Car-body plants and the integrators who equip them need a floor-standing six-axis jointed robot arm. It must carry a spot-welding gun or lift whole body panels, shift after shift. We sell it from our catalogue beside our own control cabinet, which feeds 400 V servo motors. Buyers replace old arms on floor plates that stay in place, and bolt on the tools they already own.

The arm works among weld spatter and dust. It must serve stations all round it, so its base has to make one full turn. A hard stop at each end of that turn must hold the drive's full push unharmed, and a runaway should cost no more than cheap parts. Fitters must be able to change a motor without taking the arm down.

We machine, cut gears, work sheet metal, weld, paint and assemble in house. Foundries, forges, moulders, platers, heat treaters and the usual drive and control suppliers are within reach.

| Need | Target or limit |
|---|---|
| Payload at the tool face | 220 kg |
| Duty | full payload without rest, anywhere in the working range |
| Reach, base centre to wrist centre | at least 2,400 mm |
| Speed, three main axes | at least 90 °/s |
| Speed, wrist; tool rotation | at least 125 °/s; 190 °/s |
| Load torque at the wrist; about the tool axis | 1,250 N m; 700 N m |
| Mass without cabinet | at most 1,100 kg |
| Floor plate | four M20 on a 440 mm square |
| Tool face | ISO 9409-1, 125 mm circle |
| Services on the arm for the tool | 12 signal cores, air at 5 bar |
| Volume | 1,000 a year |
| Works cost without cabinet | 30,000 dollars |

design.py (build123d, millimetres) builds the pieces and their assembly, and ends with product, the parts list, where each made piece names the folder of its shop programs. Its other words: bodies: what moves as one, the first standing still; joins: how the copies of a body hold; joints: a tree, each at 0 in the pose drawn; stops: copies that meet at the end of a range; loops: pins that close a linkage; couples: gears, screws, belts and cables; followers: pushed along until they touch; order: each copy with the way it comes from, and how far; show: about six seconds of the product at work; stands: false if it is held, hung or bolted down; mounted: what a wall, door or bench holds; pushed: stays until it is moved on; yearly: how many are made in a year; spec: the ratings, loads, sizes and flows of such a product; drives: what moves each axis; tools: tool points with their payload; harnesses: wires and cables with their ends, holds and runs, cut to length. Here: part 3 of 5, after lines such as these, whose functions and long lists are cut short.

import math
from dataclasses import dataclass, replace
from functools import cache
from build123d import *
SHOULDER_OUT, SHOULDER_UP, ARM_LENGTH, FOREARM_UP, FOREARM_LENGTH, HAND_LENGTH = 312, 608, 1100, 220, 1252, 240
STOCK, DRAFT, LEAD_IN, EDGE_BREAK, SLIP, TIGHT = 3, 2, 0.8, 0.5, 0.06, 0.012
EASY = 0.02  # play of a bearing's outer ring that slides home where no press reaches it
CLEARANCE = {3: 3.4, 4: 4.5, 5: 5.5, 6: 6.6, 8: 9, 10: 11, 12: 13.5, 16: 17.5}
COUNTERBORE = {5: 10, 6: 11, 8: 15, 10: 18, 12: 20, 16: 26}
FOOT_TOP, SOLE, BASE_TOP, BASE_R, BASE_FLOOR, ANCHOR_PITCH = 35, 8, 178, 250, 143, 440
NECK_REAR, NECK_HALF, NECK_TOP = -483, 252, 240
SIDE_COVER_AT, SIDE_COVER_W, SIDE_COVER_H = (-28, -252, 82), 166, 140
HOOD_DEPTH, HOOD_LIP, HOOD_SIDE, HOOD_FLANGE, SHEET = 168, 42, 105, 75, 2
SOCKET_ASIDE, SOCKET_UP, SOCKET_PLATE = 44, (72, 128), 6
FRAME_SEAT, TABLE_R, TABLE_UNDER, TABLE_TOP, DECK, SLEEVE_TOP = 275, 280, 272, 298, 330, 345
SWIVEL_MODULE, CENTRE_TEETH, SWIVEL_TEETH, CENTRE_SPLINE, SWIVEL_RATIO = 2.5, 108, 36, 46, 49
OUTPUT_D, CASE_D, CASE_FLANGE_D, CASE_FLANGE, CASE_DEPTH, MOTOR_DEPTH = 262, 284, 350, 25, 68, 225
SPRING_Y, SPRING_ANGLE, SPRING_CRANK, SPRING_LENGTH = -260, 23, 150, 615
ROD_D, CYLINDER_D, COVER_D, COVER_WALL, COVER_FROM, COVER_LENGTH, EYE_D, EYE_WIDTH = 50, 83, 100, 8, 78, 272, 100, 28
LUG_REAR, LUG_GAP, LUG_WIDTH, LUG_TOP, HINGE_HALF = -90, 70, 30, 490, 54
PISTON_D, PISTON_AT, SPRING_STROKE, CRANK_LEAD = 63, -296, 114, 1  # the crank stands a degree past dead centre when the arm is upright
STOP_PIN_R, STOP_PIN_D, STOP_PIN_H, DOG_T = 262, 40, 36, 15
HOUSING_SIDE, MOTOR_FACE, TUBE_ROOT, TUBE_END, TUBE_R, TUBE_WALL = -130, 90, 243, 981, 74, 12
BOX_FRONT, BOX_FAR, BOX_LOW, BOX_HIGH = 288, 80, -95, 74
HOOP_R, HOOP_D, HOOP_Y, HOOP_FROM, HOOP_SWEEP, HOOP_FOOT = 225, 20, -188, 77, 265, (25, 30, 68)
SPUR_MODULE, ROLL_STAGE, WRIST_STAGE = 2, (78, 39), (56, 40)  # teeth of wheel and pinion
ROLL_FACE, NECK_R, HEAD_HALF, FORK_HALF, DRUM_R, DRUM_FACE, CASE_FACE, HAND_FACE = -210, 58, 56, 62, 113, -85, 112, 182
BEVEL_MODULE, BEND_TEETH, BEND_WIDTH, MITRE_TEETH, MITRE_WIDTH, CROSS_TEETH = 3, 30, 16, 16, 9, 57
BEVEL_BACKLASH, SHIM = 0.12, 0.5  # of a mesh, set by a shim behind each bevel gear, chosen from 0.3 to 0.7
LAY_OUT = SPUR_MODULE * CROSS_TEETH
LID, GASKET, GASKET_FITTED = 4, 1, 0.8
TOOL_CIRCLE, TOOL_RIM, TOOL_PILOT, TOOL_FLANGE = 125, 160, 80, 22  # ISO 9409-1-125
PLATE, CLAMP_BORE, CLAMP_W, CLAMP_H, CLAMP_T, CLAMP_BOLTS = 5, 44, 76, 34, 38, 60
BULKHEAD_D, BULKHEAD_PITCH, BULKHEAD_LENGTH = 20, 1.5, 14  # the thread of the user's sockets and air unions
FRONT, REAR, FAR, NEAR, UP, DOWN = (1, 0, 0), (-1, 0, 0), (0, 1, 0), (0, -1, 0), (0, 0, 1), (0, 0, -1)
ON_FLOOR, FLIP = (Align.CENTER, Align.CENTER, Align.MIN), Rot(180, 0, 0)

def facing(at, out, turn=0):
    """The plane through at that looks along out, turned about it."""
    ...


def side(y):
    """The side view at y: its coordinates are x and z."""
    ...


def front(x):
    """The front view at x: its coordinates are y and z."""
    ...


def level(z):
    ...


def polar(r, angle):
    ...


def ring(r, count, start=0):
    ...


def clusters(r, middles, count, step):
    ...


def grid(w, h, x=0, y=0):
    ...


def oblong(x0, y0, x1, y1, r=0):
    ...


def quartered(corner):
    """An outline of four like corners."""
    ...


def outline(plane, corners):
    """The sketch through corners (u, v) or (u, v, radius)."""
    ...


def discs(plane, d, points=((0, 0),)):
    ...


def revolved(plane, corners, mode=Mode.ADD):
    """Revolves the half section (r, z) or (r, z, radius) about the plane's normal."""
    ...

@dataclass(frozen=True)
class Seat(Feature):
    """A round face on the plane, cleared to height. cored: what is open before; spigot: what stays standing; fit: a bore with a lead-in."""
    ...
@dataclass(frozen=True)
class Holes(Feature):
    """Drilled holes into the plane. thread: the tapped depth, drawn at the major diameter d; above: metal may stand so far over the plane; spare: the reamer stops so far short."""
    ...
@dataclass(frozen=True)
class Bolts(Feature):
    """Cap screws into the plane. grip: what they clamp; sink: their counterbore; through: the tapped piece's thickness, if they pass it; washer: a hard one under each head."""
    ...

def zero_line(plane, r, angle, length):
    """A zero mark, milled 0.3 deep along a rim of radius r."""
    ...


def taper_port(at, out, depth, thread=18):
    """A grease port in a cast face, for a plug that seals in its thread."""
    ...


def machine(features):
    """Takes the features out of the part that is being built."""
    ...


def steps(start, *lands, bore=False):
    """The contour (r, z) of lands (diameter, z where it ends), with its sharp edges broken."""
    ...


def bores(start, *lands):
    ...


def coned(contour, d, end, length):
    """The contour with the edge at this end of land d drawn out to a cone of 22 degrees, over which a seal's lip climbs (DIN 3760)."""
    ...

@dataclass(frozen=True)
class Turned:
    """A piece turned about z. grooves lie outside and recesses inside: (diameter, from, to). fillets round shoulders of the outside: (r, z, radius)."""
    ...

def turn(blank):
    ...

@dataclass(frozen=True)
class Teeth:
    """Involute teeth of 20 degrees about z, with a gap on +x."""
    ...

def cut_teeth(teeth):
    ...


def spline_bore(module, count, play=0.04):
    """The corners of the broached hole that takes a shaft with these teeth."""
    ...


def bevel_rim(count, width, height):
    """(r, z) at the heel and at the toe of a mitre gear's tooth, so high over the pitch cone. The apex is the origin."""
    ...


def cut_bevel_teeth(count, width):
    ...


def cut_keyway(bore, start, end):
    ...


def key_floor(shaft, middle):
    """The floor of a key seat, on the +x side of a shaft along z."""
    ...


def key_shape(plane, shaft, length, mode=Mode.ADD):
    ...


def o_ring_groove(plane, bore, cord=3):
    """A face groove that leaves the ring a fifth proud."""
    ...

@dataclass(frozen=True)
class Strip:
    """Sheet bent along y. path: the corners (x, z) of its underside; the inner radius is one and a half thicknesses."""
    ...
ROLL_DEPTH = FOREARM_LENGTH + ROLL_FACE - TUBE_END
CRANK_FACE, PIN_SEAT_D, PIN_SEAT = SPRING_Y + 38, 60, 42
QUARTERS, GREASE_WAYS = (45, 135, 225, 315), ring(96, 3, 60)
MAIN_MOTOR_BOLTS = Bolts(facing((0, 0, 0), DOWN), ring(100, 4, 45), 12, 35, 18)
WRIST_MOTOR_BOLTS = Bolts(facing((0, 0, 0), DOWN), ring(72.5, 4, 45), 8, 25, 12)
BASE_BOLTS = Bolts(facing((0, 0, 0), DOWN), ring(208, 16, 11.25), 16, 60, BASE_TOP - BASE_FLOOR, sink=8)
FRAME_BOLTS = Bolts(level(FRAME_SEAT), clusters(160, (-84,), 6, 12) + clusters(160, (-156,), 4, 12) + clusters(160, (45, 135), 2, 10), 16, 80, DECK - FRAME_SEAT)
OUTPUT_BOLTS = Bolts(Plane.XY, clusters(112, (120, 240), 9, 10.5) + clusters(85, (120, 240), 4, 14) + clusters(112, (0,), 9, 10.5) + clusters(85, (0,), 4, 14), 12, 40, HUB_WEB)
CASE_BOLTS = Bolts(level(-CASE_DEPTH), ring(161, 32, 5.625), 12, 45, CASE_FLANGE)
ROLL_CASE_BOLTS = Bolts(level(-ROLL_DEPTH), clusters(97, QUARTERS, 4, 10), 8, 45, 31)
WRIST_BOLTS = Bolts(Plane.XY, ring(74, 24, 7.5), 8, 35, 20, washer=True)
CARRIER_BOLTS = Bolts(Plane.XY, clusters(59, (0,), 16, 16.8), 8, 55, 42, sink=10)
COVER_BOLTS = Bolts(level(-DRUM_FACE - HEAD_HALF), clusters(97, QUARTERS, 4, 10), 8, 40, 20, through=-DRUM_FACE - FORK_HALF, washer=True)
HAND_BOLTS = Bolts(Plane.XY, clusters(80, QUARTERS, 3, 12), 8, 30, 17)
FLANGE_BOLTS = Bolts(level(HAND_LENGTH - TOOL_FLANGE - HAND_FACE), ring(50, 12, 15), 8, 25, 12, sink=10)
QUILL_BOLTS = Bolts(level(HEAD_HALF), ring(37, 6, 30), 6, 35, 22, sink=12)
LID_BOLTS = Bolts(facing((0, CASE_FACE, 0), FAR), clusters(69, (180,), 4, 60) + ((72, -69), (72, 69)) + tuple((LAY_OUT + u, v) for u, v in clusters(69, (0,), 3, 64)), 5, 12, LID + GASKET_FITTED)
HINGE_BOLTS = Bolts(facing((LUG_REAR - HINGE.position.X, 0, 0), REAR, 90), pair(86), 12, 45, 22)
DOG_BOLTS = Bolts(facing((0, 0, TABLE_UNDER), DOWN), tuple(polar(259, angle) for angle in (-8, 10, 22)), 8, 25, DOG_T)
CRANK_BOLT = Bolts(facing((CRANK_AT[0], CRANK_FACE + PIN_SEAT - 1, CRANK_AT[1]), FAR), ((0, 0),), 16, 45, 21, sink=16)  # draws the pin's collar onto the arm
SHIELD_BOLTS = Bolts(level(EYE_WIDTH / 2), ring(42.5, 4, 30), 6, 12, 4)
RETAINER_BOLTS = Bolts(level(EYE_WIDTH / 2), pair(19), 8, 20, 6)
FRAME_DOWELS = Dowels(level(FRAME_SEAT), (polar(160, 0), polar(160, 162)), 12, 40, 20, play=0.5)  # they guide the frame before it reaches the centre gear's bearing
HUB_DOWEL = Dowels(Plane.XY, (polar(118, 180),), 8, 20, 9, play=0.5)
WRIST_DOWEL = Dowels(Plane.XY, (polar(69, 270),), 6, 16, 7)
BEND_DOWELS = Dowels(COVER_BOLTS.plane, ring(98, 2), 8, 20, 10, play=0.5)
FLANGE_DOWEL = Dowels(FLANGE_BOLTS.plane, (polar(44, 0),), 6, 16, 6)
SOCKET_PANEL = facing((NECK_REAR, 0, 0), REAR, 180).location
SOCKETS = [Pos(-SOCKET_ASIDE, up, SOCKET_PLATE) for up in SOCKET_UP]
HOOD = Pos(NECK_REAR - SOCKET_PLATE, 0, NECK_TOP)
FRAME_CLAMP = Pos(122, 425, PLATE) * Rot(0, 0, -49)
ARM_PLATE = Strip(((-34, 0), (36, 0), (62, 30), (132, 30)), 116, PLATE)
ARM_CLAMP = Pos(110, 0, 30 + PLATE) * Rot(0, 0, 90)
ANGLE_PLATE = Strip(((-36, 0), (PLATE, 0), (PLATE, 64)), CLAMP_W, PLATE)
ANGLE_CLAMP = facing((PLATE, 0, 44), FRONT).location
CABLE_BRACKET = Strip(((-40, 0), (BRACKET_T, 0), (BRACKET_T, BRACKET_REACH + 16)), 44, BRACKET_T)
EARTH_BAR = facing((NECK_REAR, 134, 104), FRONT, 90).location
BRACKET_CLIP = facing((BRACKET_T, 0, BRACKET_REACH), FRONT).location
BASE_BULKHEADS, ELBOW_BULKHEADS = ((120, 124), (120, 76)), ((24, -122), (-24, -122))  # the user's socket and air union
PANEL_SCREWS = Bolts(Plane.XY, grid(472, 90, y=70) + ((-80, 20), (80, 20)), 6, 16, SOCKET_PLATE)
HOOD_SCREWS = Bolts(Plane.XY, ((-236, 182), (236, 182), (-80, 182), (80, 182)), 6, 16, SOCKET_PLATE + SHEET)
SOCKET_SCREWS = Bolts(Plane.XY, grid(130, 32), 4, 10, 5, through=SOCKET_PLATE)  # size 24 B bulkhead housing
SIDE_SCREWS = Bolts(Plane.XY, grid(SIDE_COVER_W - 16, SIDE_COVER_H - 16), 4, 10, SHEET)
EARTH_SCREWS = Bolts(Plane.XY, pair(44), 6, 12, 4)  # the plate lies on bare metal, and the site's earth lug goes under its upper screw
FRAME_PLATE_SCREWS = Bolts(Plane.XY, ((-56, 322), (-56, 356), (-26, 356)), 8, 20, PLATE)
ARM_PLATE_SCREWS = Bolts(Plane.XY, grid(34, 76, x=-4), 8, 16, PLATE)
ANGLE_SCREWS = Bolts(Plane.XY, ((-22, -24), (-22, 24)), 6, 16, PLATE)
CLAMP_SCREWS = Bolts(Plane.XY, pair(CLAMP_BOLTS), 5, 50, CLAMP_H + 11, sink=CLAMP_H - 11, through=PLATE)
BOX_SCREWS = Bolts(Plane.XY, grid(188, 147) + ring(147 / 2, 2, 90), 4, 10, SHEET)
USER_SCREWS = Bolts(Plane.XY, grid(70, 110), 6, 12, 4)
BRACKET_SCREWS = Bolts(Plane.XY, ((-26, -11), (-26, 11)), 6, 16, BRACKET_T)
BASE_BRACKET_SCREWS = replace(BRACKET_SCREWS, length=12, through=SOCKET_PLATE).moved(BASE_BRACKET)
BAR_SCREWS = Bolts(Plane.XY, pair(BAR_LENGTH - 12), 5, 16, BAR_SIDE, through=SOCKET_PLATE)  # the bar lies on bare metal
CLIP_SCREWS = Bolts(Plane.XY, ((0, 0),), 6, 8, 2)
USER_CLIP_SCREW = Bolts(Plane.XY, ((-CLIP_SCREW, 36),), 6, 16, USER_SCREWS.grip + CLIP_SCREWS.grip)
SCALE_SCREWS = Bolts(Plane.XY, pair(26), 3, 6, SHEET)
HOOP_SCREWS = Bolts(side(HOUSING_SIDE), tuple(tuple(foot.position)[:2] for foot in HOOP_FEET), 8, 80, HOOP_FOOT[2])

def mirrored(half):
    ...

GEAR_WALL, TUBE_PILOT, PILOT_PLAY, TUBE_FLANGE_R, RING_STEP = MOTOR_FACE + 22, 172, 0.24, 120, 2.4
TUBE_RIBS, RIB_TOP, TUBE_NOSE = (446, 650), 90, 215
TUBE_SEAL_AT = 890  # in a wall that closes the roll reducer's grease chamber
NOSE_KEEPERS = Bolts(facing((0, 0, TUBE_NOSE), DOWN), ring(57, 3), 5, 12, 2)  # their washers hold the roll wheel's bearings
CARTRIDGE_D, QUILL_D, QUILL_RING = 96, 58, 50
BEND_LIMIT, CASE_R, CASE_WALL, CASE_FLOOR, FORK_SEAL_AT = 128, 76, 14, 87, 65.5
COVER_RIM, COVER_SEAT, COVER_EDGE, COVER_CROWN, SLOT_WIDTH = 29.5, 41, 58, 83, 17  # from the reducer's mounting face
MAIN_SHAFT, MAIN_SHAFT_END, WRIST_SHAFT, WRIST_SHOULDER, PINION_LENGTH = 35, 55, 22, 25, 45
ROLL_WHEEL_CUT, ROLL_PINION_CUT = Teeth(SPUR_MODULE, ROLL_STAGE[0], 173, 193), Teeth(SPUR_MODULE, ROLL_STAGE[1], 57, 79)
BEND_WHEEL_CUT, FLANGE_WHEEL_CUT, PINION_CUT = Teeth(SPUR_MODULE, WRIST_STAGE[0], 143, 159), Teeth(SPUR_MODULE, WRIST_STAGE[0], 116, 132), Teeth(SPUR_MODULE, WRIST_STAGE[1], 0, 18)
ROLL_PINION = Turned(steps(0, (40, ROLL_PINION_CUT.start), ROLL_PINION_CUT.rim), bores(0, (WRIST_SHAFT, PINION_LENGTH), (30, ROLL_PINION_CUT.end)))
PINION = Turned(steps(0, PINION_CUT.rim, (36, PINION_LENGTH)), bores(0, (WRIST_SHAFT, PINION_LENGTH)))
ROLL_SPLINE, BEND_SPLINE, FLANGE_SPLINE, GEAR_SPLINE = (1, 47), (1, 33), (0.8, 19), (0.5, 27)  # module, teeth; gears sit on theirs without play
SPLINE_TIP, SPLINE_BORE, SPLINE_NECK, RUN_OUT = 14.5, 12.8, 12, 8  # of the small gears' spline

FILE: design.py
FLANGE_WHEEL = Turned(steps(GEAR_WALL, (20, FLANGE_WHEEL_CUT.start), FLANGE_WHEEL_CUT.rim, (30, 136)), bores(GEAR_WALL, (SPLINE_BORE, 136)))
BEND_WHEEL = Turned(steps(BEND_WHEEL_CUT.start, BEND_WHEEL_CUT.rim, (48, ROLL_WHEEL_CUT.start)), bores(BEND_WHEEL_CUT.start, (31.6, ROLL_WHEEL_CUT.start)))
ROLL_WHEEL_SPLINE, ROLL_TRACK, ROLL_WHEEL_END = (222, 252), 68, 282  # the bearings pass over the seal's track without touching it
ROLL_WHEEL_FORGED = Turned(steps(ROLL_WHEEL_CUT.start, ROLL_WHEEL_CUT.rim, (ROLL_TRACK, ROLL_WHEEL_END)))  # the hub's draft covers its steps
ROLL_WHEEL = Turned(coned(steps(ROLL_WHEEL_CUT.start, ROLL_WHEEL_CUT.rim, (80, TUBE_NOSE), (70 + TIGHT, 253), (ROLL_TRACK, ROLL_WHEEL_END)), ROLL_TRACK, ROLL_WHEEL_END, 5),
                    [*bores(ROLL_WHEEL_CUT.start, (55 - TIGHT, 183), (52 - TIGHT, 193), (49.6, ROLL_WHEEL_SPLINE[0]), (45.6, ROLL_WHEEL_SPLINE[1]), (52, ROLL_WHEEL_END))[:-2],
                     (26, ROLL_WHEEL_END - 2.5), (27, ROLL_WHEEL_END)], ((67, 247, 249.65),))
WHEEL_KEEPERS = Bolts(facing((0, 0, ROLL_WHEEL_CUT.start), DOWN), ring(35, 3, 60), 5, 12, 2)
ROLL_WHEEL_HOLES = [WHEEL_KEEPERS.tapped, Holes(WHEEL_KEEPERS.plane, NOSE_KEEPERS.points, 22, 21)]  # the nose's keepers go in through the web
END_FLOAT = 1  # at each end of both couplings, and behind the roll tube; tolerances and cold take 1.4 of the 2 at most
ROLL_RING, BEND_RING, RING_GROOVE = 275, 998.5, 2.8  # an O-ring on the roll tube and one on the bend tube shut the grease's way through their splines
ROLL_TUBE = Turned(coned(steps(226, (49, 271), (51.8, ROLL_WHEEL_END + END_FLOAT), (55, TUBE_SEAL_AT - 10), (52, 942), (49, 980)), 52, 942, 3.5), bores(226, (41, 980)),
                   ((44.2, 257, 271), (48.8, ROLL_RING - RING_GROOVE / 2, ROLL_RING + RING_GROOVE / 2), (44.2, 942, 957)))
ROLL_TUBE_CUT = Teeth(*ROLL_SPLINE, 226, 257, 0.04), Teeth(*ROLL_SPLINE, 957, 980, 0.04)
BEND_BEARINGS, FLANGE_BEARINGS = (173, 984.5), (180, 980)  # each shaft runs in a ball bearing near both ends; the innermost whirls above 3,800 rpm and turns at 2,750
BEND_SHOULDER, BEND_TUBE_CUT = 1003, (Teeth(*BEND_SPLINE, 139, 161, 0), Teeth(*BEND_SPLINE, 1014, 1031, 0.04))
BEND_TUBE = Turned(steps(139, (35, BEND_BEARINGS[0] + 10), (38, BEND_BEARINGS[1]), (35 + TIGHT, BEND_SHOULDER + 5), BEND_TUBE_CUT[1].rim),
                   bores(139, (28, 145), (26 + EASY, FLANGE_BEARINGS[0] + 5), (24, FLANGE_BEARINGS[1] - 1), (26 + EASY, BEND_TUBE_CUT[1].end)),
                   ((33, 141.4, 143), (30, 161, BEND_BEARINGS[0]), (32.2, BEND_RING - RING_GROOVE / 2, BEND_RING + RING_GROOVE / 2), (30, BEND_SHOULDER, BEND_TUBE_CUT[1].start)))
FLANGE_SHAFT = Turned(coned(steps(99, (12, GEAR_WALL), (SPLINE_TIP, 136), (17, FLANGE_BEARINGS[0] + 5), (20, FLANGE_BEARINGS[1]), (17, 1023), (16.8, 1052)), 17, 136, 2),
                      grooves=((11.5, 100.9, 102), (SPLINE_NECK, 136 - RUN_OUT, 136), (16.2, FLANGE_BEARINGS[0] - 1.1, FLANGE_BEARINGS[0]), (16.2, FLANGE_BEARINGS[1] + 5, FLANGE_BEARINGS[1] + 6.1), (13, 1023, 1034)))
FLANGE_SHAFT_CUT = Teeth(*GEAR_SPLINE, GEAR_WALL, 136 - RUN_OUT, 0), Teeth(*FLANGE_SPLINE, 1034, 1052, 0.04)
BEND_MUFF, FLANGE_MUFF = (BEND_SHOULDER - FOREARM_LENGTH + END_FLOAT, -128 - END_FLOAT), (1023 - FOREARM_LENGTH + END_FLOAT, -166 - END_FLOAT)  # the ends of the couplings' splines
BEND_MOUTH = BEND_MUFF[0] - 10
BEND_COUPLING = Turned(coned(steps(BEND_MOUTH, (45, BEND_MUFF[1])), 45, BEND_MUFF[1], 5),
                       [(18.4, BEND_MOUTH), (17.7, BEND_MOUTH + 1.5), *bores(BEND_MOUTH, (35.4, BEND_MUFF[0]), (31.6, BEND_MUFF[1]))[2:]])
FLANGE_COUPLING = Turned(steps(FLANGE_MUFF[0], (24, FLANGE_MUFF[1])), bores(FLANGE_MUFF[0], (14.1, FLANGE_MUFF[1])))


def keyed_gear(blank, teeth, bore):
    with BuildPart() as gear:
        turn(blank)
        cut_keyway(bore, *blank.span)
        cut_teeth(teeth)
    return gear.part


def cut_spline_bore(spline, start, end, play=0.04):
    extrude(outline(level(start), spline_bore(*spline, play)), end - start, mode=Mode.SUBTRACT)


def splined_gear(blank, teeth, spline):
    with BuildPart() as gear:
        turn(blank)
        cut_spline_bore(spline, *blank.span, play=0)
        cut_teeth(teeth)
    return gear.part


def make_wrist_pinion():
    return keyed_gear(PINION, PINION_CUT, WRIST_SHAFT)


def make_roll_pinion():
    return keyed_gear(ROLL_PINION, ROLL_PINION_CUT, WRIST_SHAFT)


def make_flange_wheel():
    return splined_gear(FLANGE_WHEEL, FLANGE_WHEEL_CUT, GEAR_SPLINE)


def make_bend_wheel():
    return splined_gear(BEND_WHEEL, BEND_WHEEL_CUT, BEND_SPLINE)


def make_roll_wheel():
    with BuildPart() as gear:
        turn(ROLL_WHEEL)
        cut_spline_bore(ROLL_SPLINE, *ROLL_WHEEL_SPLINE)
        machine(ROLL_WHEEL_HOLES)
        cut_teeth(ROLL_WHEEL_CUT)
    return gear.part


def shaft(blank, splines=(), holes=()):
    with BuildPart() as piece:
        turn(blank)
        machine(holes)
        for teeth in splines:
            cut_teeth(teeth)
    return piece.part


def make_roll_tube():
    return shaft(ROLL_TUBE, ROLL_TUBE_CUT)


def make_bend_tube():
    return shaft(BEND_TUBE, BEND_TUBE_CUT)


def make_flange_shaft():
    return shaft(FLANGE_SHAFT, FLANGE_SHAFT_CUT)


def coupling(blank, spline):
    with BuildPart() as sleeve:
        turn(blank)
        cut_spline_bore(spline, *blank.span)
    return sleeve.part


def make_bend_coupling():
    return coupling(BEND_COUPLING, BEND_SPLINE)


def make_flange_coupling():
    return coupling(FLANGE_COUPLING, FLANGE_SPLINE)


# ---------------------------------------------------------------- wrist gears; z counts from the apex of their cones

def bevel_blank(count, width, hub, bore, **cuts):
    """A mitre gear's blank: the hub's steps run into the back cone, and the bore opens into the dish of the toe."""
    heel, toe = bevel_rim(count, width, BEVEL_MODULE)
    back, dish = hub[-1][1], bore[-1][1]
    return Turned([*hub[:-2], (hub[-2][0], back), (heel[0] - heel[1] + back, back), heel, toe], [*bore, (toe[0] - toe[1] + dish - 0.3, dish), (toe[0] - 0.3, toe[1])], **cuts)


def end_thread(z, out, size=5):
    return Holes(facing((0, 0, z), out), ((0, 0),), size, 3 * size + 1, 2.6 * size)


MITRE_FACE, MITRE_BACK, BEND_FACE, BEND_BACK, HEAD_BACK, SPUR_BACK, SPUR_END = 20, 40, 40, 64, 58, 80, 104
MITRE = bevel_blank(MITRE_TEETH, MITRE_WIDTH, steps(SHIM - MITRE_BACK, (26, -29)), bores(SHIM - MITRE_BACK, (SPLINE_BORE, -MITRE_FACE)))
MITRE_SEAT = 0.2 - MITRE_BACK  # the bearing's seat stands out, to centre the shim
MITRE_NECK, MITRE_SPLINE = (SPLINE_NECK, MITRE_SEAT, RUN_OUT - MITRE_BACK), Teeth(*GEAR_SPLINE, RUN_OUT - MITRE_BACK, -MITRE_FACE - 0.5, 0)
BEND_BEVEL = bevel_blank(BEND_TEETH, BEND_WIDTH, steps(SHIM - BEND_BACK, (44, -54)), bores(SHIM - BEND_BACK, (WRIST_SHAFT, -BEND_FACE)))
BEVEL_SHAFT = bevel_blank(BEND_TEETH, BEND_WIDTH, steps(-162, (35, -128), (40, -116), (40 + TIGHT, SHIM - HEAD_BACK), (50, -54)),
                          bores(-162, (26 - TIGHT, -157), (22, -49), (32 - TIGHT, -BEND_FACE)), grooves=((30, -143, -128), (37.5, -118, -114)))
BEVEL_SHAFT_CUT, NUT_THREAD = Teeth(*BEND_SPLINE, -162, -143, 0.04), {"d": 40, "pitch": 1.5, "from": [0, 0, -128], "to": [0, 0, -118]}
STUB_SHAFT = Turned(steps(-196, (16.8, -167), (17, -157), (20, -49), (15, MITRE_SPLINE.start - RUN_OUT / 2), MITRE_SPLINE.rim), grooves=((13, -176, -166), (16.2, -163.1, -162), MITRE_NECK))
STUB_SHAFT_CUT, STUB_THREAD = (Teeth(*FLANGE_SPLINE, -196, -176, 0.04), MITRE_SPLINE), end_thread(MITRE_SPLINE.end, UP)
CROSS_SHAFT_CUT = Teeth(*GEAR_SPLINE, -MITRE_SPLINE.end, -MITRE_SPLINE.start, 0), Teeth(*GEAR_SPLINE, SPUR_BACK + RUN_OUT, SPUR_END - 0.5, 0)
CROSS_SHAFT = Turned(steps(CROSS_SHAFT_CUT[0].start, (SPLINE_TIP, MITRE_BACK - RUN_OUT / 2), (15, 49), (20, 71), (15, SPUR_BACK + RUN_OUT / 2), CROSS_SHAFT_CUT[1].rim),
                     grooves=((SPLINE_NECK, CROSS_SHAFT_CUT[0].end, -MITRE_SEAT), (SPLINE_NECK, SPUR_BACK - 0.2, CROSS_SHAFT_CUT[1].start)))
CROSS_THREADS = end_thread(CROSS_SHAFT.span[0], DOWN), end_thread(CROSS_SHAFT.span[1], UP)
CROSS_GEAR_CUT = Teeth(SPUR_MODULE, CROSS_TEETH, CASE_FLOOR + 5, SPUR_END)
CROSS_GEAR = Turned(steps(SPUR_BACK, (24, CROSS_GEAR_CUT.start), CROSS_GEAR_CUT.rim), bores(SPUR_BACK, (SPLINE_BORE, SPUR_END)))
QUILL = Turned(coned(steps(MITRE_BACK, (QUILL_D - SLIP, HEAD_HALF), (90 + TIGHT, CASE_FLOOR), (98, CASE_FLOOR + 3)), 90 + TIGHT, HEAD_HALF, 6),
               bores(MITRE_BACK, (32 - TIGHT, 49), (26, 71), (32 - TIGHT, CASE_FLOOR + 3)), ((53.2, QUILL_RING - 2, QUILL_RING + 2),))
CARTRIDGE_PRESS, CARTRIDGE_MOUTH = CARTRIDGE_D + 0.05, ROLL_FACE - 3  # its collar centres the wrist, and stays 1 short of the floor of the roll reducer's recess
CARTRIDGE = Turned(steps(CARTRIDGE_MOUTH, (110 - SLIP, ROLL_FACE + 6), (CARTRIDGE_PRESS, -156), (94, -60)),
                   bores(CARTRIDGE_MOUTH, (72, CARTRIDGE_MOUTH + 8), (69.5, -118), (68 - TIGHT, -97), (60, -77), (68 - TIGHT, -60)))
NUT_AT, NUT_GRUB = -125, 3.5
KEY_HOLE = Holes(facing((47, 0, NUT_AT + NUT_GRUB), FRONT), ((0, 0),), 6, 15)  # the key reaches the lock nut's grub screw through it, before the cartridge is pressed in
TOOL_DISC = Turned(steps(0, (TOOL_RIM, TOOL_FLANGE)), bores(0, (60, 5), (40, TOOL_FLANGE - 8), (TOOL_PILOT, TOOL_FLANGE)))
TOOL_BOLTS, TOOL_DOWEL = (feature.moved(FLANGE_BOLTS.plane.location.inverse()) for feature in (FLANGE_BOLTS, FLANGE_DOWEL))
TOOL_LINE = zero_line(level(TOOL_FLANGE), TOOL_RIM / 2, 180, TOOL_FLANGE)
TOOL_HOLES = [TOOL_BOLTS.sunk, TOOL_BOLTS.clear, TOOL_DOWEL.over, Holes(level(TOOL_FLANGE), clusters(TOOL_CIRCLE / 2, (0, 180), 5, 30), 10, 19, 16),
              Holes(level(TOOL_FLANGE), ring(TOOL_CIRCLE / 2, 2, 90), 10, TOOL_FLANGE + 2, reamed=True)]


def make_mitre_gear():
    with BuildPart() as gear:
        turn(MITRE)
        cut_spline_bore(GEAR_SPLINE, *MITRE.span, play=0)
        cut_bevel_teeth(MITRE_TEETH, MITRE_WIDTH)
    return gear.part


def make_bend_bevel_wheel():
    with BuildPart() as gear:
        turn(BEND_BEVEL)
        cut_keyway(WRIST_SHAFT, *BEND_BEVEL.span)
        cut_bevel_teeth(BEND_TEETH, BEND_WIDTH)
    return gear.part


def make_bend_bevel_shaft():
    with BuildPart() as gear:
        turn(BEVEL_SHAFT)
        cut_teeth(BEVEL_SHAFT_CUT)
        cut_bevel_teeth(BEND_TEETH, BEND_WIDTH)
    return gear.part


def make_stub_shaft():
    return shaft(STUB_SHAFT, STUB_SHAFT_CUT, [STUB_THREAD])


def make_cross_shaft():
    return shaft(CROSS_SHAFT, CROSS_SHAFT_CUT, CROSS_THREADS)


def make_wrist_spur_gear():
    return splined_gear(CROSS_GEAR, CROSS_GEAR_CUT, GEAR_SPLINE)


def make_bearing_quill():
    return shaft(QUILL, holes=[QUILL_BOLTS.sunk, QUILL_BOLTS.clear])


def make_bearing_cartridge():
    return shaft(CARTRIDGE, holes=[KEY_HOLE])


def make_tool_flange():
    return shaft(TOOL_DISC, holes=[*TOOL_HOLES, TOOL_LINE])


# ---------------------------------------------------------------- the gas spring's joints

PIN_D, EYE_BORE, HINGE_BORE, EYE_REACH, EYE_NECK, ROD_STUD = 35, 72, 22, 70, 72, 16
INNER_FACE, OUTER_FACE = 42, 63  # what bears on a bearing's inner ring is no larger, and on its outer ring no smaller, than this

EYE_SEAT, EYE_THREAD = Seat(level(-EYE_WIDTH / 2 - 1), EYE_BORE - 0.048, EYE_WIDTH + 1, cored=EYE_BORE - 4, fit=True), Bolts(front(EYE_REACH), ((0, 0),), 16, ROD_STUD, 0).tapped
EYE_NIPPLE = Holes(facing((0, EYE_D / 2, 0), FAR), ((0, 0),), 6, 23, 9)
CYLINDER_NIPPLE = EYE_NIPPLE.moved(Rot(0, 0, 180))
CRANK_PRESS, HINGE_PRESS, COLLAR_AT = PIN_SEAT_D + 0.06, PIN_D + 0.03, SPRING_Y - CRANK_FACE
CRANK_NECK, RING_CORNER = COLLAR_AT + 20, 1.1  # the corners of a BS2-2207's bore clear a fillet of 1 (ISO 582)
CRANK_FILLETS = (CRANK_PRESS / 2, COLLAR_AT, 0.6), (INNER_FACE / 2, CRANK_NECK, 4), (PIN_D / 2, -EYE_WIDTH / 2, 1)
CRANK_HARD = CRANK_NECK - 5, -EYE_WIDTH / 2 + 10  # the thrust swings round the pin, so its neck and the journal's root are induction hardened
CRANK_PIN = Turned([*steps(COLLAR_AT - PIN_SEAT + 1, (CRANK_PRESS, COLLAR_AT), (84, COLLAR_AT + 8)), (INNER_FACE / 2, CRANK_NECK),
                    *steps(CRANK_NECK, (INNER_FACE, -EYE_WIDTH / 2), (PIN_D, EYE_WIDTH / 2 - 0.5))[2:]], fillets=CRANK_FILLETS)
CRANK_THREAD = replace(CRANK_BOLT.tapped, plane=facing((0, 0, CRANK_PIN.span[0]), DOWN))
HINGE_PIN = Turned(steps(-LUG_GAP / 2 - HINGE_BORE, (HINGE_PRESS, LUG_GAP / 2 + HINGE_BORE)))
HINGE_SPACER = Turned(steps(EYE_WIDTH / 2, (INNER_FACE, LUG_GAP / 2)), bores(EYE_WIDTH / 2, (PIN_D + 0.2, LUG_GAP / 2)))
EYE_SHIELD = Turned(steps(EYE_WIDTH / 2, (96, EYE_WIDTH / 2 + SHIELD_BOLTS.grip)), bores(EYE_WIDTH / 2, (OUTER_FACE, EYE_WIDTH / 2 + 1.5), (53, EYE_WIDTH / 2 + SHIELD_BOLTS.grip)))
RETAINER = Turned(steps(EYE_WIDTH / 2, (INNER_FACE, EYE_WIDTH / 2 + 1.5), (50, EYE_WIDTH / 2 + RETAINER_BOLTS.grip)))
HINGE_FOOT = HINGE_BOLTS.plane.origin.X
HINGE_BLOCK = mirrored([(HINGE_FOOT, HINGE_HALF), (HINGE_FOOT - HINGE_BOLTS.grip, HINGE_HALF, 3), (HINGE_FOOT - HINGE_BOLTS.grip, 27, 6.5), (-40, 27, 22)])
HINGE_SEAT = Seat(facing((0, LUG_WIDTH / 2 - HINGE_BORE, 0), FAR), PIN_D, HINGE_BORE, fit=True)
COVER_GRUBS = [Holes(facing((x, 0, -COVER_D / 2), DOWN), ((0, 0),), 3, 12, 10) for x in (-100, -205, -310)]


def make_crank_pin():
    return shaft(CRANK_PIN, holes=[RETAINER_BOLTS.tapped, CRANK_THREAD])


def make_hinge_pin():
    return shaft(HINGE_PIN)


def make_hinge_spacer():
    return shaft(HINGE_SPACER)


def make_eye_shield():
    return shaft(EYE_SHIELD, holes=[SHIELD_BOLTS.clear])


def make_retaining_plate():
    return shaft(RETAINER, holes=[RETAINER_BOLTS.clear])


def make_hinge_block():
    with BuildPart() as block:
        extrude(outline(side(0), HINGE_BLOCK), LUG_WIDTH / 2, both=True)
        machine([HINGE_SEAT, HINGE_BOLTS.clear])
    return block.part


def eye_outline():
    x, y = polar(EYE_D / 2, 78)
    with BuildSketch() as eye:
        with BuildLine():
            ThreePointArc((x, y), (-EYE_D / 2, 0), (x, -y))
            Polyline((x, -y), (EYE_REACH, -EYE_NECK / 2), (EYE_REACH, EYE_NECK / 2), (x, y))
        make_face()
    return eye.sketch


def make_rod_eye():
    with BuildPart() as eye:
        extrude(eye_outline(), EYE_WIDTH / 2, both=True)
        machine([EYE_SEAT, EYE_THREAD, EYE_NIPPLE])
    return eye.part


def make_spring_cover():
    with BuildPart() as cover:
        revolved(front(-COVER_FROM), oblong(COVER_D / 2 - COVER_WALL, -COVER_LENGTH, COVER_D / 2, 0))
        machine(COVER_GRUBS)
    return cover.part


# ---------------------------------------------------------------- covers, plates and clamps

BOARD_W, BOARD_H, BOARD_T, STANDOFF = 128, 98, 1.6, 12
BOARD_HOLES, CELLS = grid(BOARD_W - 10, BOARD_H - 10), [(18 * k - 45, -9) for k in range(6)]  # the plus pole of each AA holder
HOLDER_RIVETS = [(x + u, y + v) for x, y in CELLS for u, v in ((-6, 2.75), (6, 49.25))]
FRAME_PLATE_OUTLINE = ((-74, 372, 4), (-74, 306, 4), (-48, 306, 3), (-45, 286, 4), (30, 286, 6), (168, 404, 4), (108, 470, 4), (-4, 372, 12))
GASKET_RADII = CASE_R + 0.5, CASE_R - CASE_WALL
DOG_FROM, DOG_SWEEP, DOG_INNER, DOG_OUTER = -28, 40, 242, 290
SCALE_W, SCALE_H, SCALE_TICKS = 36, 16, ((-6, 4), (-3, 4), (0, 6), (3, 4), (6, 4))
CLAMP_OUTLINE = ((-CLAMP_W / 2, 0), (CLAMP_W / 2, 0), (CLAMP_W / 2, 21), (25, CLAMP_H), (-25, CLAMP_H), (-CLAMP_W / 2, 21))
HALF_SCREWS = replace(CLAMP_SCREWS, grip=CLAMP_SCREWS.grip - CLAMP_H)
CLAMP_HOLES = [HALF_SCREWS.sunk, HALF_SCREWS.clear]
HOOD_ACROSS = Strip(((-NECK_HALF + SHEET, -HOOD_SIDE), (-NECK_HALF + SHEET, -SHEET), (NECK_HALF - SHEET, -SHEET), (NECK_HALF - SHEET, -HOOD_SIDE)), HOOD_DEPTH - 6 * SHEET, SHEET)
HOOD_ALONG = Strip(((SHEET - HOOD_DEPTH, -HOOD_LIP), (SHEET - HOOD_DEPTH, -SHEET), (-SHEET, -SHEET), (-SHEET, -HOOD_FLANGE)), 2 * NECK_HALF - 6 * SHEET, SHEET)
HOOD_SLOPE, HOOD_HOLES = 98, HOOD_SCREWS.moved(HOOD.inverse() * SOCKET_PANEL).clear


def through(bolts, thickness):
    """The tapped holes for these bolts in a plate."""
    return replace(bolts, through=thickness).tapped


PANEL_THREADS = [*[SOCKET_SCREWS.moved(s).tapped for s in SOCKETS], *[bolts.moved(SOCKET_PANEL.inverse()).tapped for bolts in (BASE_BRACKET_SCREWS, BAR_SCREWS.moved(EARTH_BAR))]]
FRAME_PLATE_THREADS, ARM_PLATE_THREADS, ANGLE_THREADS = (CLAMP_SCREWS.moved(place).tapped for place in (FRAME_CLAMP, ARM_CLAMP, ANGLE_CLAMP))
DOG_HOLES = DOG_BOLTS.moved(Pos(0, 0, DOG_T - TABLE_UNDER)).clear
BRACKET_THREAD = CLIP_SCREWS.moved(BRACKET_CLIP).tapped


def plate(corners, thickness, *bolt_sets):
    extrude(outline(Plane.XY, corners), thickness)
    for bolts in bolt_sets:
        extrude(discs(Plane.XY, CLEARANCE[bolts.size], bolts.points), thickness, mode=Mode.SUBTRACT)


def centred(w, h, r):
    return oblong(-w / 2, -h / 2, w / 2, h / 2, r)


def make_socket_plate():
    with BuildPart() as panel:
        plate(oblong(2 - NECK_HALF, SOLE + 2, NECK_HALF - 2, NECK_TOP - 2, 6), SOCKET_PLATE, PANEL_SCREWS, HOOD_SCREWS)
        for socket in SOCKETS:
            extrude(outline(Plane(socket), centred(112, 35, 3)), -SOCKET_PLATE, mode=Mode.SUBTRACT)
        extrude(discs(Plane.XY, BULKHEAD_D + 0.5, BASE_BULKHEADS), SOCKET_PLATE, mode=Mode.SUBTRACT)
        machine(PANEL_THREADS)
    return panel.part


def make_rear_hood():
    with BuildPart() as hood:
        extrude(Pos(-HOOD_DEPTH / 2, 0) * Rot(0, 0, 90) * HOOD_ACROSS.section(), HOOD_ACROSS.width / 2, both=True)
        rear = 3 * SHEET - HOOD_DEPTH
        extrude(outline(side(0), ((rear, -HOOD_LIP), (rear + HOOD_SLOPE, -HOOD_SIDE), (rear, -HOOD_SIDE))), NECK_HALF, both=True, mode=Mode.SUBTRACT)
        extrude(HOOD_ALONG.section(), HOOD_ALONG.width / 2, both=True)
        machine([HOOD_HOLES])
    return hood.part


def make_side_cover():
    with BuildPart() as cover:
        plate(centred(SIDE_COVER_W, SIDE_COVER_H, 5), SHEET, SIDE_SCREWS)
        extrude(discs(Plane.XY, CLEARANCE[3], BOARD_HOLES), SHEET, mode=Mode.SUBTRACT)
    return cover.part


def make_earth_plate():
    with BuildPart() as tag:
        plate(centred(68, 30, 3), EARTH_SCREWS.grip, EARTH_SCREWS)
    return tag.part


def make_box_cover():
    with BuildPart() as cover:
        plate(centred(BOX_FAR - HOUSING_SIDE - 4, BOX_HIGH - BOX_LOW - 4, 6), SHEET, BOX_SCREWS)
    return cover.part


def make_connector_plate():
    with BuildPart() as panel:
        plate(oblong(-50, -150, 50, 84, 6), USER_SCREWS.grip, USER_SCREWS, USER_CLIP_SCREW)
        extrude(discs(Plane.XY, BULKHEAD_D + 0.5, ELBOW_BULKHEADS), USER_SCREWS.grip, mode=Mode.SUBTRACT)
    return panel.part


def make_gear_lid():
    with BuildPart() as lid:
        with BuildSketch():
            with Locations((LAY_OUT / 2, 0)):
                SlotCenterToCenter(LAY_OUT, 2 * CASE_R)
        extrude(amount=LID)
        extrude(discs(Plane.XY, CLEARANCE[LID_BOLTS.size], LID_BOLTS.points), LID, mode=Mode.SUBTRACT)
    return lid.part


def make_lid_gasket():
    with BuildPart() as gasket:
        with BuildSketch():
            with Locations((LAY_OUT / 2, 0)):
                SlotCenterToCenter(LAY_OUT, 2 * GASKET_RADII[0])
                SlotCenterToCenter(LAY_OUT, 2 * GASKET_RADII[1], mode=Mode.SUBTRACT)
        extrude(amount=GASKET)
        extrude(discs(Plane.XY, CLEARANCE[LID_BOLTS.size], LID_BOLTS.points), GASKET, mode=Mode.SUBTRACT)
    return gasket.part


def make_frame_plate():
    with BuildPart() as arm:
        plate(FRAME_PLATE_OUTLINE, PLATE, FRAME_PLATE_SCREWS)
        machine([FRAME_PLATE_THREADS])
    return arm.part


def make_swivel_dog():
    middle, end = DOG_FROM + DOG_SWEEP / 2, DOG_FROM + DOG_SWEEP
    with BuildPart() as dog:
        with BuildSketch():
            with BuildLine():
                inner = ThreePointArc(polar(DOG_INNER, DOG_FROM), polar(DOG_INNER, middle), polar(DOG_INNER, end))
                outer = ThreePointArc(polar(DOG_OUTER, DOG_FROM + 6), polar(DOG_OUTER, middle), polar(DOG_OUTER, end - 6))
                Polyline(inner @ 0, polar(DOG_OUTER - 16, DOG_FROM), outer @ 0)
                Polyline(inner @ 1, polar(DOG_OUTER - 16, end), outer @ 1)
            make_face()
            with Locations((STOP_PIN_R - STOP_PIN_D / 2, 0)):  # the notch for the stop pin
                SlotCenterToCenter(STOP_PIN_D, STOP_PIN_D + 1, mode=Mode.SUBTRACT)
        extrude(amount=DOG_T)
        machine([DOG_HOLES])
    return dog.part


def make_zero_scale():
    with BuildPart() as scale_plate:
        plate(centred(SCALE_W, SCALE_H, 2), SHEET, SCALE_SCREWS)
        for x, half in SCALE_TICKS:
            extrude(outline(level(SHEET), oblong(x - 0.1, -half, x + 0.1, half)), -0.3, mode=Mode.SUBTRACT)
    return scale_plate.part


def bent(strip, *holes):
    with BuildPart() as piece:
        extrude(strip.section(), strip.width / 2, both=True)
        machine(holes)
    return piece.part


def make_arm_plate():
    return bent(ARM_PLATE, ARM_PLATE_SCREWS.clear, ARM_PLATE_THREADS)


def make_clamp_angle():
    return bent(ANGLE_PLATE, ANGLE_SCREWS.clear, ANGLE_THREADS)


def make_cable_bracket():
    return bent(CABLE_BRACKET, BRACKET_SCREWS.clear, BRACKET_THREAD)


def clamp_section():
    with BuildSketch(side(0)) as section:
        Polygon(*CLAMP_OUTLINE, align=None)
        Circle(CLAMP_BORE / 2, mode=Mode.SUBTRACT)
    return section.sketch


def make_clamp_half():
    with BuildPart() as half:
        extrude(clamp_section(), CLAMP_T / 2, both=True)
        machine(CLAMP_HOLES)
    return half.part


def make_guide_hoop():
    x, z = polar(HOOP_R, HOOP_FROM)
    with BuildPart() as hoop:
        with BuildSketch(Plane((x, HOOP_Y, z), x_dir=FAR, z_dir=(-z, 0, x))):
            Circle(HOOP_D / 2)
            Circle(HOOP_D / 2 - SHEET, mode=Mode.SUBTRACT)
        revolve(axis=Axis((0, 0, 0), NEAR), revolution_arc=HOOP_SWEEP)
    return hoop.part


def make_hoop_foot():
    with BuildPart() as foot:
        Box(*HOOP_FOOT, align=ON_FLOOR)
        Hole(CLEARANCE[HOOP_SCREWS.size] / 2)
    return foot.part


def make_battery_board():
    with BuildPart() as board:
        plate(centred(BOARD_W, BOARD_H, 0), BOARD_T)
        extrude(discs(Plane.XY, 3.2, BOARD_HOLES), BOARD_T, mode=Mode.SUBTRACT)
        extrude(discs(Plane.XY, 2.6, HOLDER_RIVETS), BOARD_T, mode=Mode.SUBTRACT)
    return board.part


# ---------------------------------------------------------------- bought: servo motors; the flange is z = 0 and the shaft points up

@dataclass(frozen=True)
class Motor:
    flange: float
    spigot: float
    bolts: Bolts
    section: tuple
    stator_end: float
    brake_end: float
    cap_d: float
    rotor_d: float
    shaft: tuple
    key: tuple
    thread: Holes
    o_ring: float


MAIN_MOTOR = Motor(180, 114.3, MAIN_MOTOR_BOLTS, ((88, 58), (80, 58), (76, 54), (54, 54, 10), (54, 76), (58, 80), (58, 88)), -195, -250, 110, 96,
                   ((40, 4), (MAIN_SHAFT, MAIN_SHAFT_END)), (MAIN_SHAFT, 28, 36), end_thread(MAIN_SHAFT_END, UP, 8), 125)
WRIST_MOTOR = Motor(130, 110, WRIST_MOTOR_BOLTS, ((63, 42), (42, 42, 8), (42, 63)), -104, -152, 72, 62,
                    ((28, WRIST_SHOULDER), (WRIST_SHAFT, WRIST_SHOULDER + PINION_LENGTH - 0.5)), (WRIST_SHAFT, 47, 36), end_thread(WRIST_SHOULDER + PINION_LENGTH - 0.5, UP, 6), 115)
CAP_LENGTH = 32
MAIN_SOCKETS = facing((108, 0, -168), FRONT), facing((76, 0, -266), FRONT)  # M23 power and brake, M12 encoder
WRIST_SOCKETS = facing((49, -24, -166), DOWN), facing((49, 24, -166), DOWN)  # M17 power and brake, M12 encoder


def make_motor_stator(motor):
    half = motor.flange / 2
    with BuildPart() as stator:
        extrude(outline(Plane.XY, quartered(((half, half - 14), (half - 14, half)))), -motor.bolts.grip)
        extrude(outline(Plane.XY, quartered(motor.section)), motor.stator_end)
        revolved(Plane.XY, oblong(44, 0, (motor.spigot - SLIP) / 2, 5))
        if motor is MAIN_MOTOR:
            extrude(discs(MAIN_SOCKETS[0], 26), -22)
        else:
            for quarter in range(4):
                for v in (-20, 20):
                    extrude(outline(facing((0, 0, -22), UP, 90 * quarter), oblong(58, v - 11, 70, v + 11)), motor.stator_end + 22, mode=Mode.SUBTRACT)
        journal, gap = motor.shaft[0][0] / 2 + 0.03, motor.rotor_d / 2 + 0.5
        revolved(Plane.XY, [(0, 0), (journal, 0), (journal, -24), (gap, -24), (gap, motor.stator_end + 14), (journal, motor.stator_end + 14), (journal, motor.stator_end), (0, motor.stator_end)], Mode.SUBTRACT)
        o_ring_groove(Plane.XY, motor.o_ring)
        machine([motor.bolts.clear])
    return stator.part


def make_motor_rotor(motor):
    journal = motor.shaft[0][0]
    with BuildPart() as rotor:
        turn(Turned(steps(motor.brake_end - 12, (10, motor.brake_end + 4), (journal, motor.stator_end - 14), (motor.rotor_d, motor.stator_end - 6),
                          (journal, motor.stator_end + 14.05), (motor.rotor_d, -24.05), *motor.shaft)))
        key_shape(key_floor(*motor.key[:2]), motor.key[0], motor.key[2])
        machine([motor.thread])
    return rotor.part


def make_motor_brake(motor):
    journal, disc = motor.shaft[0][0] / 2 + 1, motor.rotor_d / 2 + 2
    with BuildPart() as brake:
        extrude(outline(level(motor.stator_end), quartered(motor.section)), motor.brake_end - motor.stator_end)
        revolved(Plane.XY, [(0, motor.stator_end), (disc, motor.stator_end), (disc, motor.stator_end - 14.3), (journal, motor.stator_end - 14.3), (journal, motor.brake_end), (0, motor.brake_end)], Mode.SUBTRACT)
        if motor is WRIST_MOTOR:
            for socket, d in zip(WRIST_SOCKETS, (20, 15)):
                extrude(discs(socket, d), -16)
    return brake.part


def make_motor_encoder(motor):
    with BuildPart() as encoder:
        revolved(level(motor.brake_end), [(5.5, 0), (motor.cap_d / 2, 0), (motor.cap_d / 2 - 2, -CAP_LENGTH, 5), (0, -CAP_LENGTH), (0, -13), (5.5, -13)])
        if motor is MAIN_MOTOR:
            extrude(discs(MAIN_SOCKETS[1], 15), -26)
    return encoder.part


# ---------------------------------------------------------------- bought: cycloidal reducers, each a case, an output and an input

def bearing_race(r, z0, z1, gap=0):
    """The section between a reducer's case and its output, with the rib of their angular-contact bearings."""
    third = (z1 - z0) / 3
    return [(r + gap, z0), (r + gap, z0 + third - gap), (r + 5 + gap, z0 + third - gap), (r + 5 + gap, z1 - third + gap), (r + gap, z1 - third + gap), (r + gap, z1)]


def splined_input(d, z0, z1, spline):
    with BuildPart() as sleeve:
        extrude(discs(level(z0), d - SLIP), z1 - z0)
        extrude(discs(level(z0 + 4), d + 8), 6)
        extrude(outline(level(z0), spline_bore(*spline)), z1 - z0, mode=Mode.SUBTRACT)
    return sleeve.part


def input_room(d, z0, z1):
    revolved(Plane.XY, [(0, z0 - 0.5), (d / 2, z0 - 0.5), (d / 2, z0 + 3.95), (d / 2 + 4.5, z0 + 3.95), (d / 2 + 4.5, z0 + 10.05), (d / 2, z0 + 10.05), (d / 2, z1), (0, z1)], Mode.SUBTRACT)


SWIVEL_OUTPUT_BOLTS, SWIVEL_DOWELS = (feature.moved(Pos(0, 0, -BASE_TOP)) for feature in (FRAME_BOLTS, FRAME_DOWELS))
ROLL_WAYS, ROLL_OUTLET = Holes(facing((0, 0, -73), DOWN), ring(58, 3, 90), 8, 24), taper_port((0, -106.5, -42), NEAR, 28)  # the grease passes through the gearing
BEND_WAYS = Holes(level(55), ring(35, 3), 8, 60)
BEVEL_KEY, BEVEL_KEY_LENGTH = key_floor(WRIST_SHAFT, -52), 22
BEND_INPUT_THREAD, FLANGE_INPUT_THREAD = end_thread(-BEND_FACE - 0.5, UP, 6), end_thread(-MITRE_FACE - 0.5, UP)


def make_swivel_reducer_case():
    with BuildPart() as case:
        revolved(Plane.XY, [*bearing_race(175, -18, 84, 0.02), (235, 84, 3), (235, 0), (190 - SLIP, 0), (190 - SLIP, -18)])
        with BuildSketch(level(42)):
            with PolarLocations(228, 16):
                RectangleRounded(60, 58, 10)
        extrude(amount=50, mode=Mode.SUBTRACT)
        o_ring_groove(BASE_BOLTS.plane, 385)
        machine([BASE_BOLTS.tapped])
    return case.part


def make_swivel_reducer_output():
    r, top = 175 - SLIP / 2, FRAME_SEAT - BASE_TOP
    with BuildPart() as output:
        revolved(Plane.XY, [(r, -16), *bearing_race(r, -18, 84)[1:-1], (r, top), (42, top), (42, -16)])
        input_room(132, 44, top)
        o_ring_groove(level(top), 290)
        machine([SWIVEL_OUTPUT_BOLTS.tapped, SWIVEL_DOWELS.under])
    return output.part


def make_swivel_reducer_input():
    """The centre gear stands on its shoulder."""
    with BuildPart() as sleeve:
        add(splined_input(132, 44, 84, (SWIVEL_MODULE, CENTRE_SPLINE)))
        revolved(Plane.XY, oblong(43, 44, 64, 48))
    return sleeve.part


def make_arm_reducer_case():
    r, flange = (CASE_D - SLIP) / 2, CASE_FLANGE_D / 2
    with BuildPart() as case:
        revolved(Plane.XY, [*bearing_race(OUTPUT_D / 2, -120, -10, 0.02), (r, -10), (r, CASE_FLANGE - CASE_DEPTH), (flange, CASE_FLANGE - CASE_DEPTH), (flange, -CASE_DEPTH),
                            (r, -CASE_DEPTH), (r, -CASE_DEPTH - 32), (r - 4, -CASE_DEPTH - 35), (r - 4, -120)])
        o_ring_groove(facing((0, 0, -CASE_DEPTH), DOWN), 295)
        machine([CASE_BOLTS.clear])
    return case.part


def make_arm_reducer_output():
    r = (OUTPUT_D - SLIP) / 2
    with BuildPart() as output:
        revolved(Plane.XY, [(r, -118), *bearing_race(r, -120, -10)[1:-1], (r, 0), (24, 0), (24, -118)])
        input_room(56, -112, -72)
        o_ring_groove(Plane.XY, 125)
        for at in GREASE_WAYS:
            o_ring_groove(Plane(Pos(*at)), 18)
        machine([OUTPUT_BOLTS.tapped, HUB_DOWEL.under, Holes(Plane.XY, GREASE_WAYS, 10, 120)])
    return output.part


def lands(r, z0, z1, width):
    """The ring that stands between a case's four groups of bolts."""
    with BuildSketch(level(z0)) as sketch:
        Circle(r)
        with PolarLocations(r + 12, 4, 45):
            RectangleRounded(64, width, 8, mode=Mode.SUBTRACT)
    extrude(sketch.sketch, z1 - z0)


def make_roll_reducer_case():
    with BuildPart() as case:
        revolved(Plane.XY, [(0, -3), (88, -3), (88, -30), (107, -30), (107, -ROLL_DEPTH), (75 - SLIP, -ROLL_DEPTH), (75 - SLIP, -73), (42, -73), (42, -86), (0, -86)])
        lands(103, -30, -12, 70)
        revolved(Plane.XY, [*bearing_race(82, -50.5, 0, 0.05), (0, 0), (0, -50.5)], Mode.SUBTRACT)
        input_room(64, -86, -50)
        o_ring_groove(facing((0, 0, -ROLL_DEPTH), DOWN), 165)
        machine([ROLL_CASE_BOLTS.clear, ROLL_WAYS, ROLL_OUTLET, zero_line(level(-3), 88, 180, 9), zero_line(level(-12), 103, 180, 18)])
    return case.part


def make_roll_reducer_output():
    with BuildPart() as output:
        revolved(Plane.XY, [(82, -50), *bearing_race(82, -50.5, 0)[1:], (55, 0), (55, -4), (25, -4), (25, -50)])
        o_ring_groove(Plane.XY, 120)
        machine([WRIST_BOLTS.tapped, WRIST_DOWEL.under])
    return output.part


def make_roll_reducer_input():
    with BuildPart() as sleeve:
        add(splined_input(64, -86, -60.5, ROLL_SPLINE))
        revolved(Plane.XY, [(21, -60.5), (31, -60.5), (31, -50.4), (23.5 + EASY / 2, -50.4), (23.5 + EASY / 2, -59), (21, -59)])  # the seat of the bend tube's front bearing
    return sleeve.part


def make_bend_reducer_case():
    r, face = 86 - SLIP / 2, COVER_BOLTS.plane.origin.Z
    with BuildPart() as case:
        revolved(Plane.XY, [*bearing_race(72, 7, 52.5, 0.05), (0, 52.5), (0, 55), (r, 55), (r, COVER_SEAT), (106 - SLIP, COVER_SEAT), (106 - SLIP, face), (r, face), (r, 7)])
        o_ring_groove(facing((0, 0, face), DOWN), 175)
        o_ring_groove(level(COVER_SEAT), 175)
        machine([COVER_BOLTS.clear, BEND_DOWELS.over, BEND_WAYS, Holes(level(55), CARRIER_BOLTS.points, COUNTERBORE[8], 2.5, flat=True)])
    return case.part


def make_bend_reducer_carrier():
    with BuildPart() as carrier:
        revolved(Plane.XY, [(72, 0), *bearing_race(72, 7, 52.5)[1:-1], (72, 52), (15, 52), (15, 9), (24, 9), (24, 0), (44, 0), (44, -4), (49 - SLIP, -4), (49 - SLIP, 0)])
        input_room(30, 20, 56)
        o_ring_groove(facing((0, 0, 0), DOWN), 132)
        machine([CARRIER_BOLTS.sunk, CARRIER_BOLTS.clear, BEND_WAYS])
    return carrier.part


def make_bend_reducer_input():
    with BuildPart() as stub:
        turn(Turned(steps(-108, (30 - SLIP, -86), (38, -80), (30 - SLIP, -BEND_BACK), (WRIST_SHAFT, -BEND_FACE - 0.5))))
        key_shape(BEVEL_KEY, WRIST_SHAFT, BEVEL_KEY_LENGTH, Mode.SUBTRACT)
        machine([BEND_INPUT_THREAD])
    return stub.part


def make_flange_reducer_case():
    with BuildPart() as case:
        revolved(Plane.XY, [(0, 34), (72, 34), (72, HAND_BOLTS.grip), (90, HAND_BOLTS.grip), (90, 0), (70 - SLIP, 0), (70 - SLIP, -8), (46, -8), (46, -20), (0, -20)])
        lands(86, HAND_BOLTS.grip, 28, 52)
        revolved(Plane.XY, [*bearing_race(62, -3, 36, 0.05), (0, 36), (0, -3)], Mode.SUBTRACT)
        input_room(24, -20, 0)
        o_ring_groove(facing((0, 0, 0), DOWN), 143)
        machine([HAND_BOLTS.clear])
    return case.part


def make_flange_reducer_output():
    with BuildPart() as output:
        revolved(Plane.XY, [(62, -2.5), *bearing_race(62, -3, 36)[1:], (30 - SLIP, 36), (30 - SLIP, 40), (0, 40), (0, -2.5)])
        o_ring_groove(FLANGE_BOLTS.plane, 70)
        machine([FLANGE_BOLTS.tapped, FLANGE_DOWEL.under])
    return output.part


def make_flange_reducer_input():
    face = LAY_OUT - HAND_FACE
    stub = Turned(steps(face + 3, (24 - SLIP, face + 10), (32, face + 16), (24 - SLIP, -MITRE_BACK), (15, MITRE_SPLINE.start), MITRE_SPLINE.rim), grooves=(MITRE_NECK,))
    return shaft(stub, [MITRE_SPLINE], [FLANGE_INPUT_THREAD])


# ---------------------------------------------------------------- bought: gas spring, along -x from its upper eye

def make_spring_cylinder():
    """The piston is sealed in a liner. The gas also fills the jacket round it and the hollow rod, which keeps the force flat."""
    bore, jacket, guide, stop = PISTON_D / 2, CYLINDER_D / 2 - 5, PISTON_AT - 21, PISTON_AT + SPRING_STROKE
    with BuildPart() as cylinder:
        revolved(front(0), [(0, -68), (CYLINDER_D / 2, -68, 3), (CYLINDER_D / 2, -340), (ROD_D / 2 + 0.03, -340), (ROD_D / 2 + 0.03, guide), (bore, guide), (bore, stop), (bore - 3, stop),
                            (bore - 3, stop + 3), (bore + 2, stop + 3), (bore + 2, guide), (jacket, guide), (jacket, -82), (0, -82)])
        extrude(Rot(0, 0, 180) * eye_outline(), EYE_WIDTH / 2, both=True)
        Hole(EYE_SEAT.d / 2)
        machine([through(SHIELD_BOLTS, EYE_WIDTH), CYLINDER_NIPPLE])
    return cylinder.part


def make_spring_rod():
    end, stud = EYE_REACH - SPRING_LENGTH, EYE_THREAD.d / 2
    with BuildPart() as rod:
        revolved(front(0), [(0, -512), (20, -512), (20, PISTON_AT), (PISTON_D / 2 - 0.05, PISTON_AT), (PISTON_D / 2 - 0.05, PISTON_AT - 18), (ROD_D / 2, PISTON_AT - 18),
                            (ROD_D / 2, -522), (22, -524), (22, -528), (ROD_D / 2, -530), (ROD_D / 2, end), (stud, end), (stud, end - ROD_STUD), (0, end - ROD_STUD)])
    return rod.part


# ---------------------------------------------------------------- standard parts

BEARINGS = {"6212": (60, 110, 22), "6820": (100, 125, 13), "6201": (12, 32, 10), "6907": (35, 55, 10), "6807": (35, 47, 7), "6914": (70, 100, 16),
            "32008": (40, 68, 19), "6002": (15, 32, 9), "6803": (17, 26, 5), "6818": (90, 115, 13)}
TAPERED = "32008"
SEALS = {"Sleeve seal": (80, 100, 10), "Input seal": (60, 80, 8), "Roll seal": (ROLL_TRACK, 90, 10), "Bend seal": (38, 52, 7), "Shaft seal": (17, 28, 6),
         "Tube seal": (52, 72, 8), "Wrist seal": (45, 72, 8), "Fork seal": (90, 110, 8)}
CIRCLIPS = {12: (11.5, 16, 1), 17: (16.2, 22, 1), 35: (33, 42, 1.5), 60: (57, 69, 2), 70: (67, 80, 2.5)}  # DIN 471: groove, outside, thickness
SHIMS = {15: 21, 22: 30, 40: 50}  # DIN 988: bore, outside
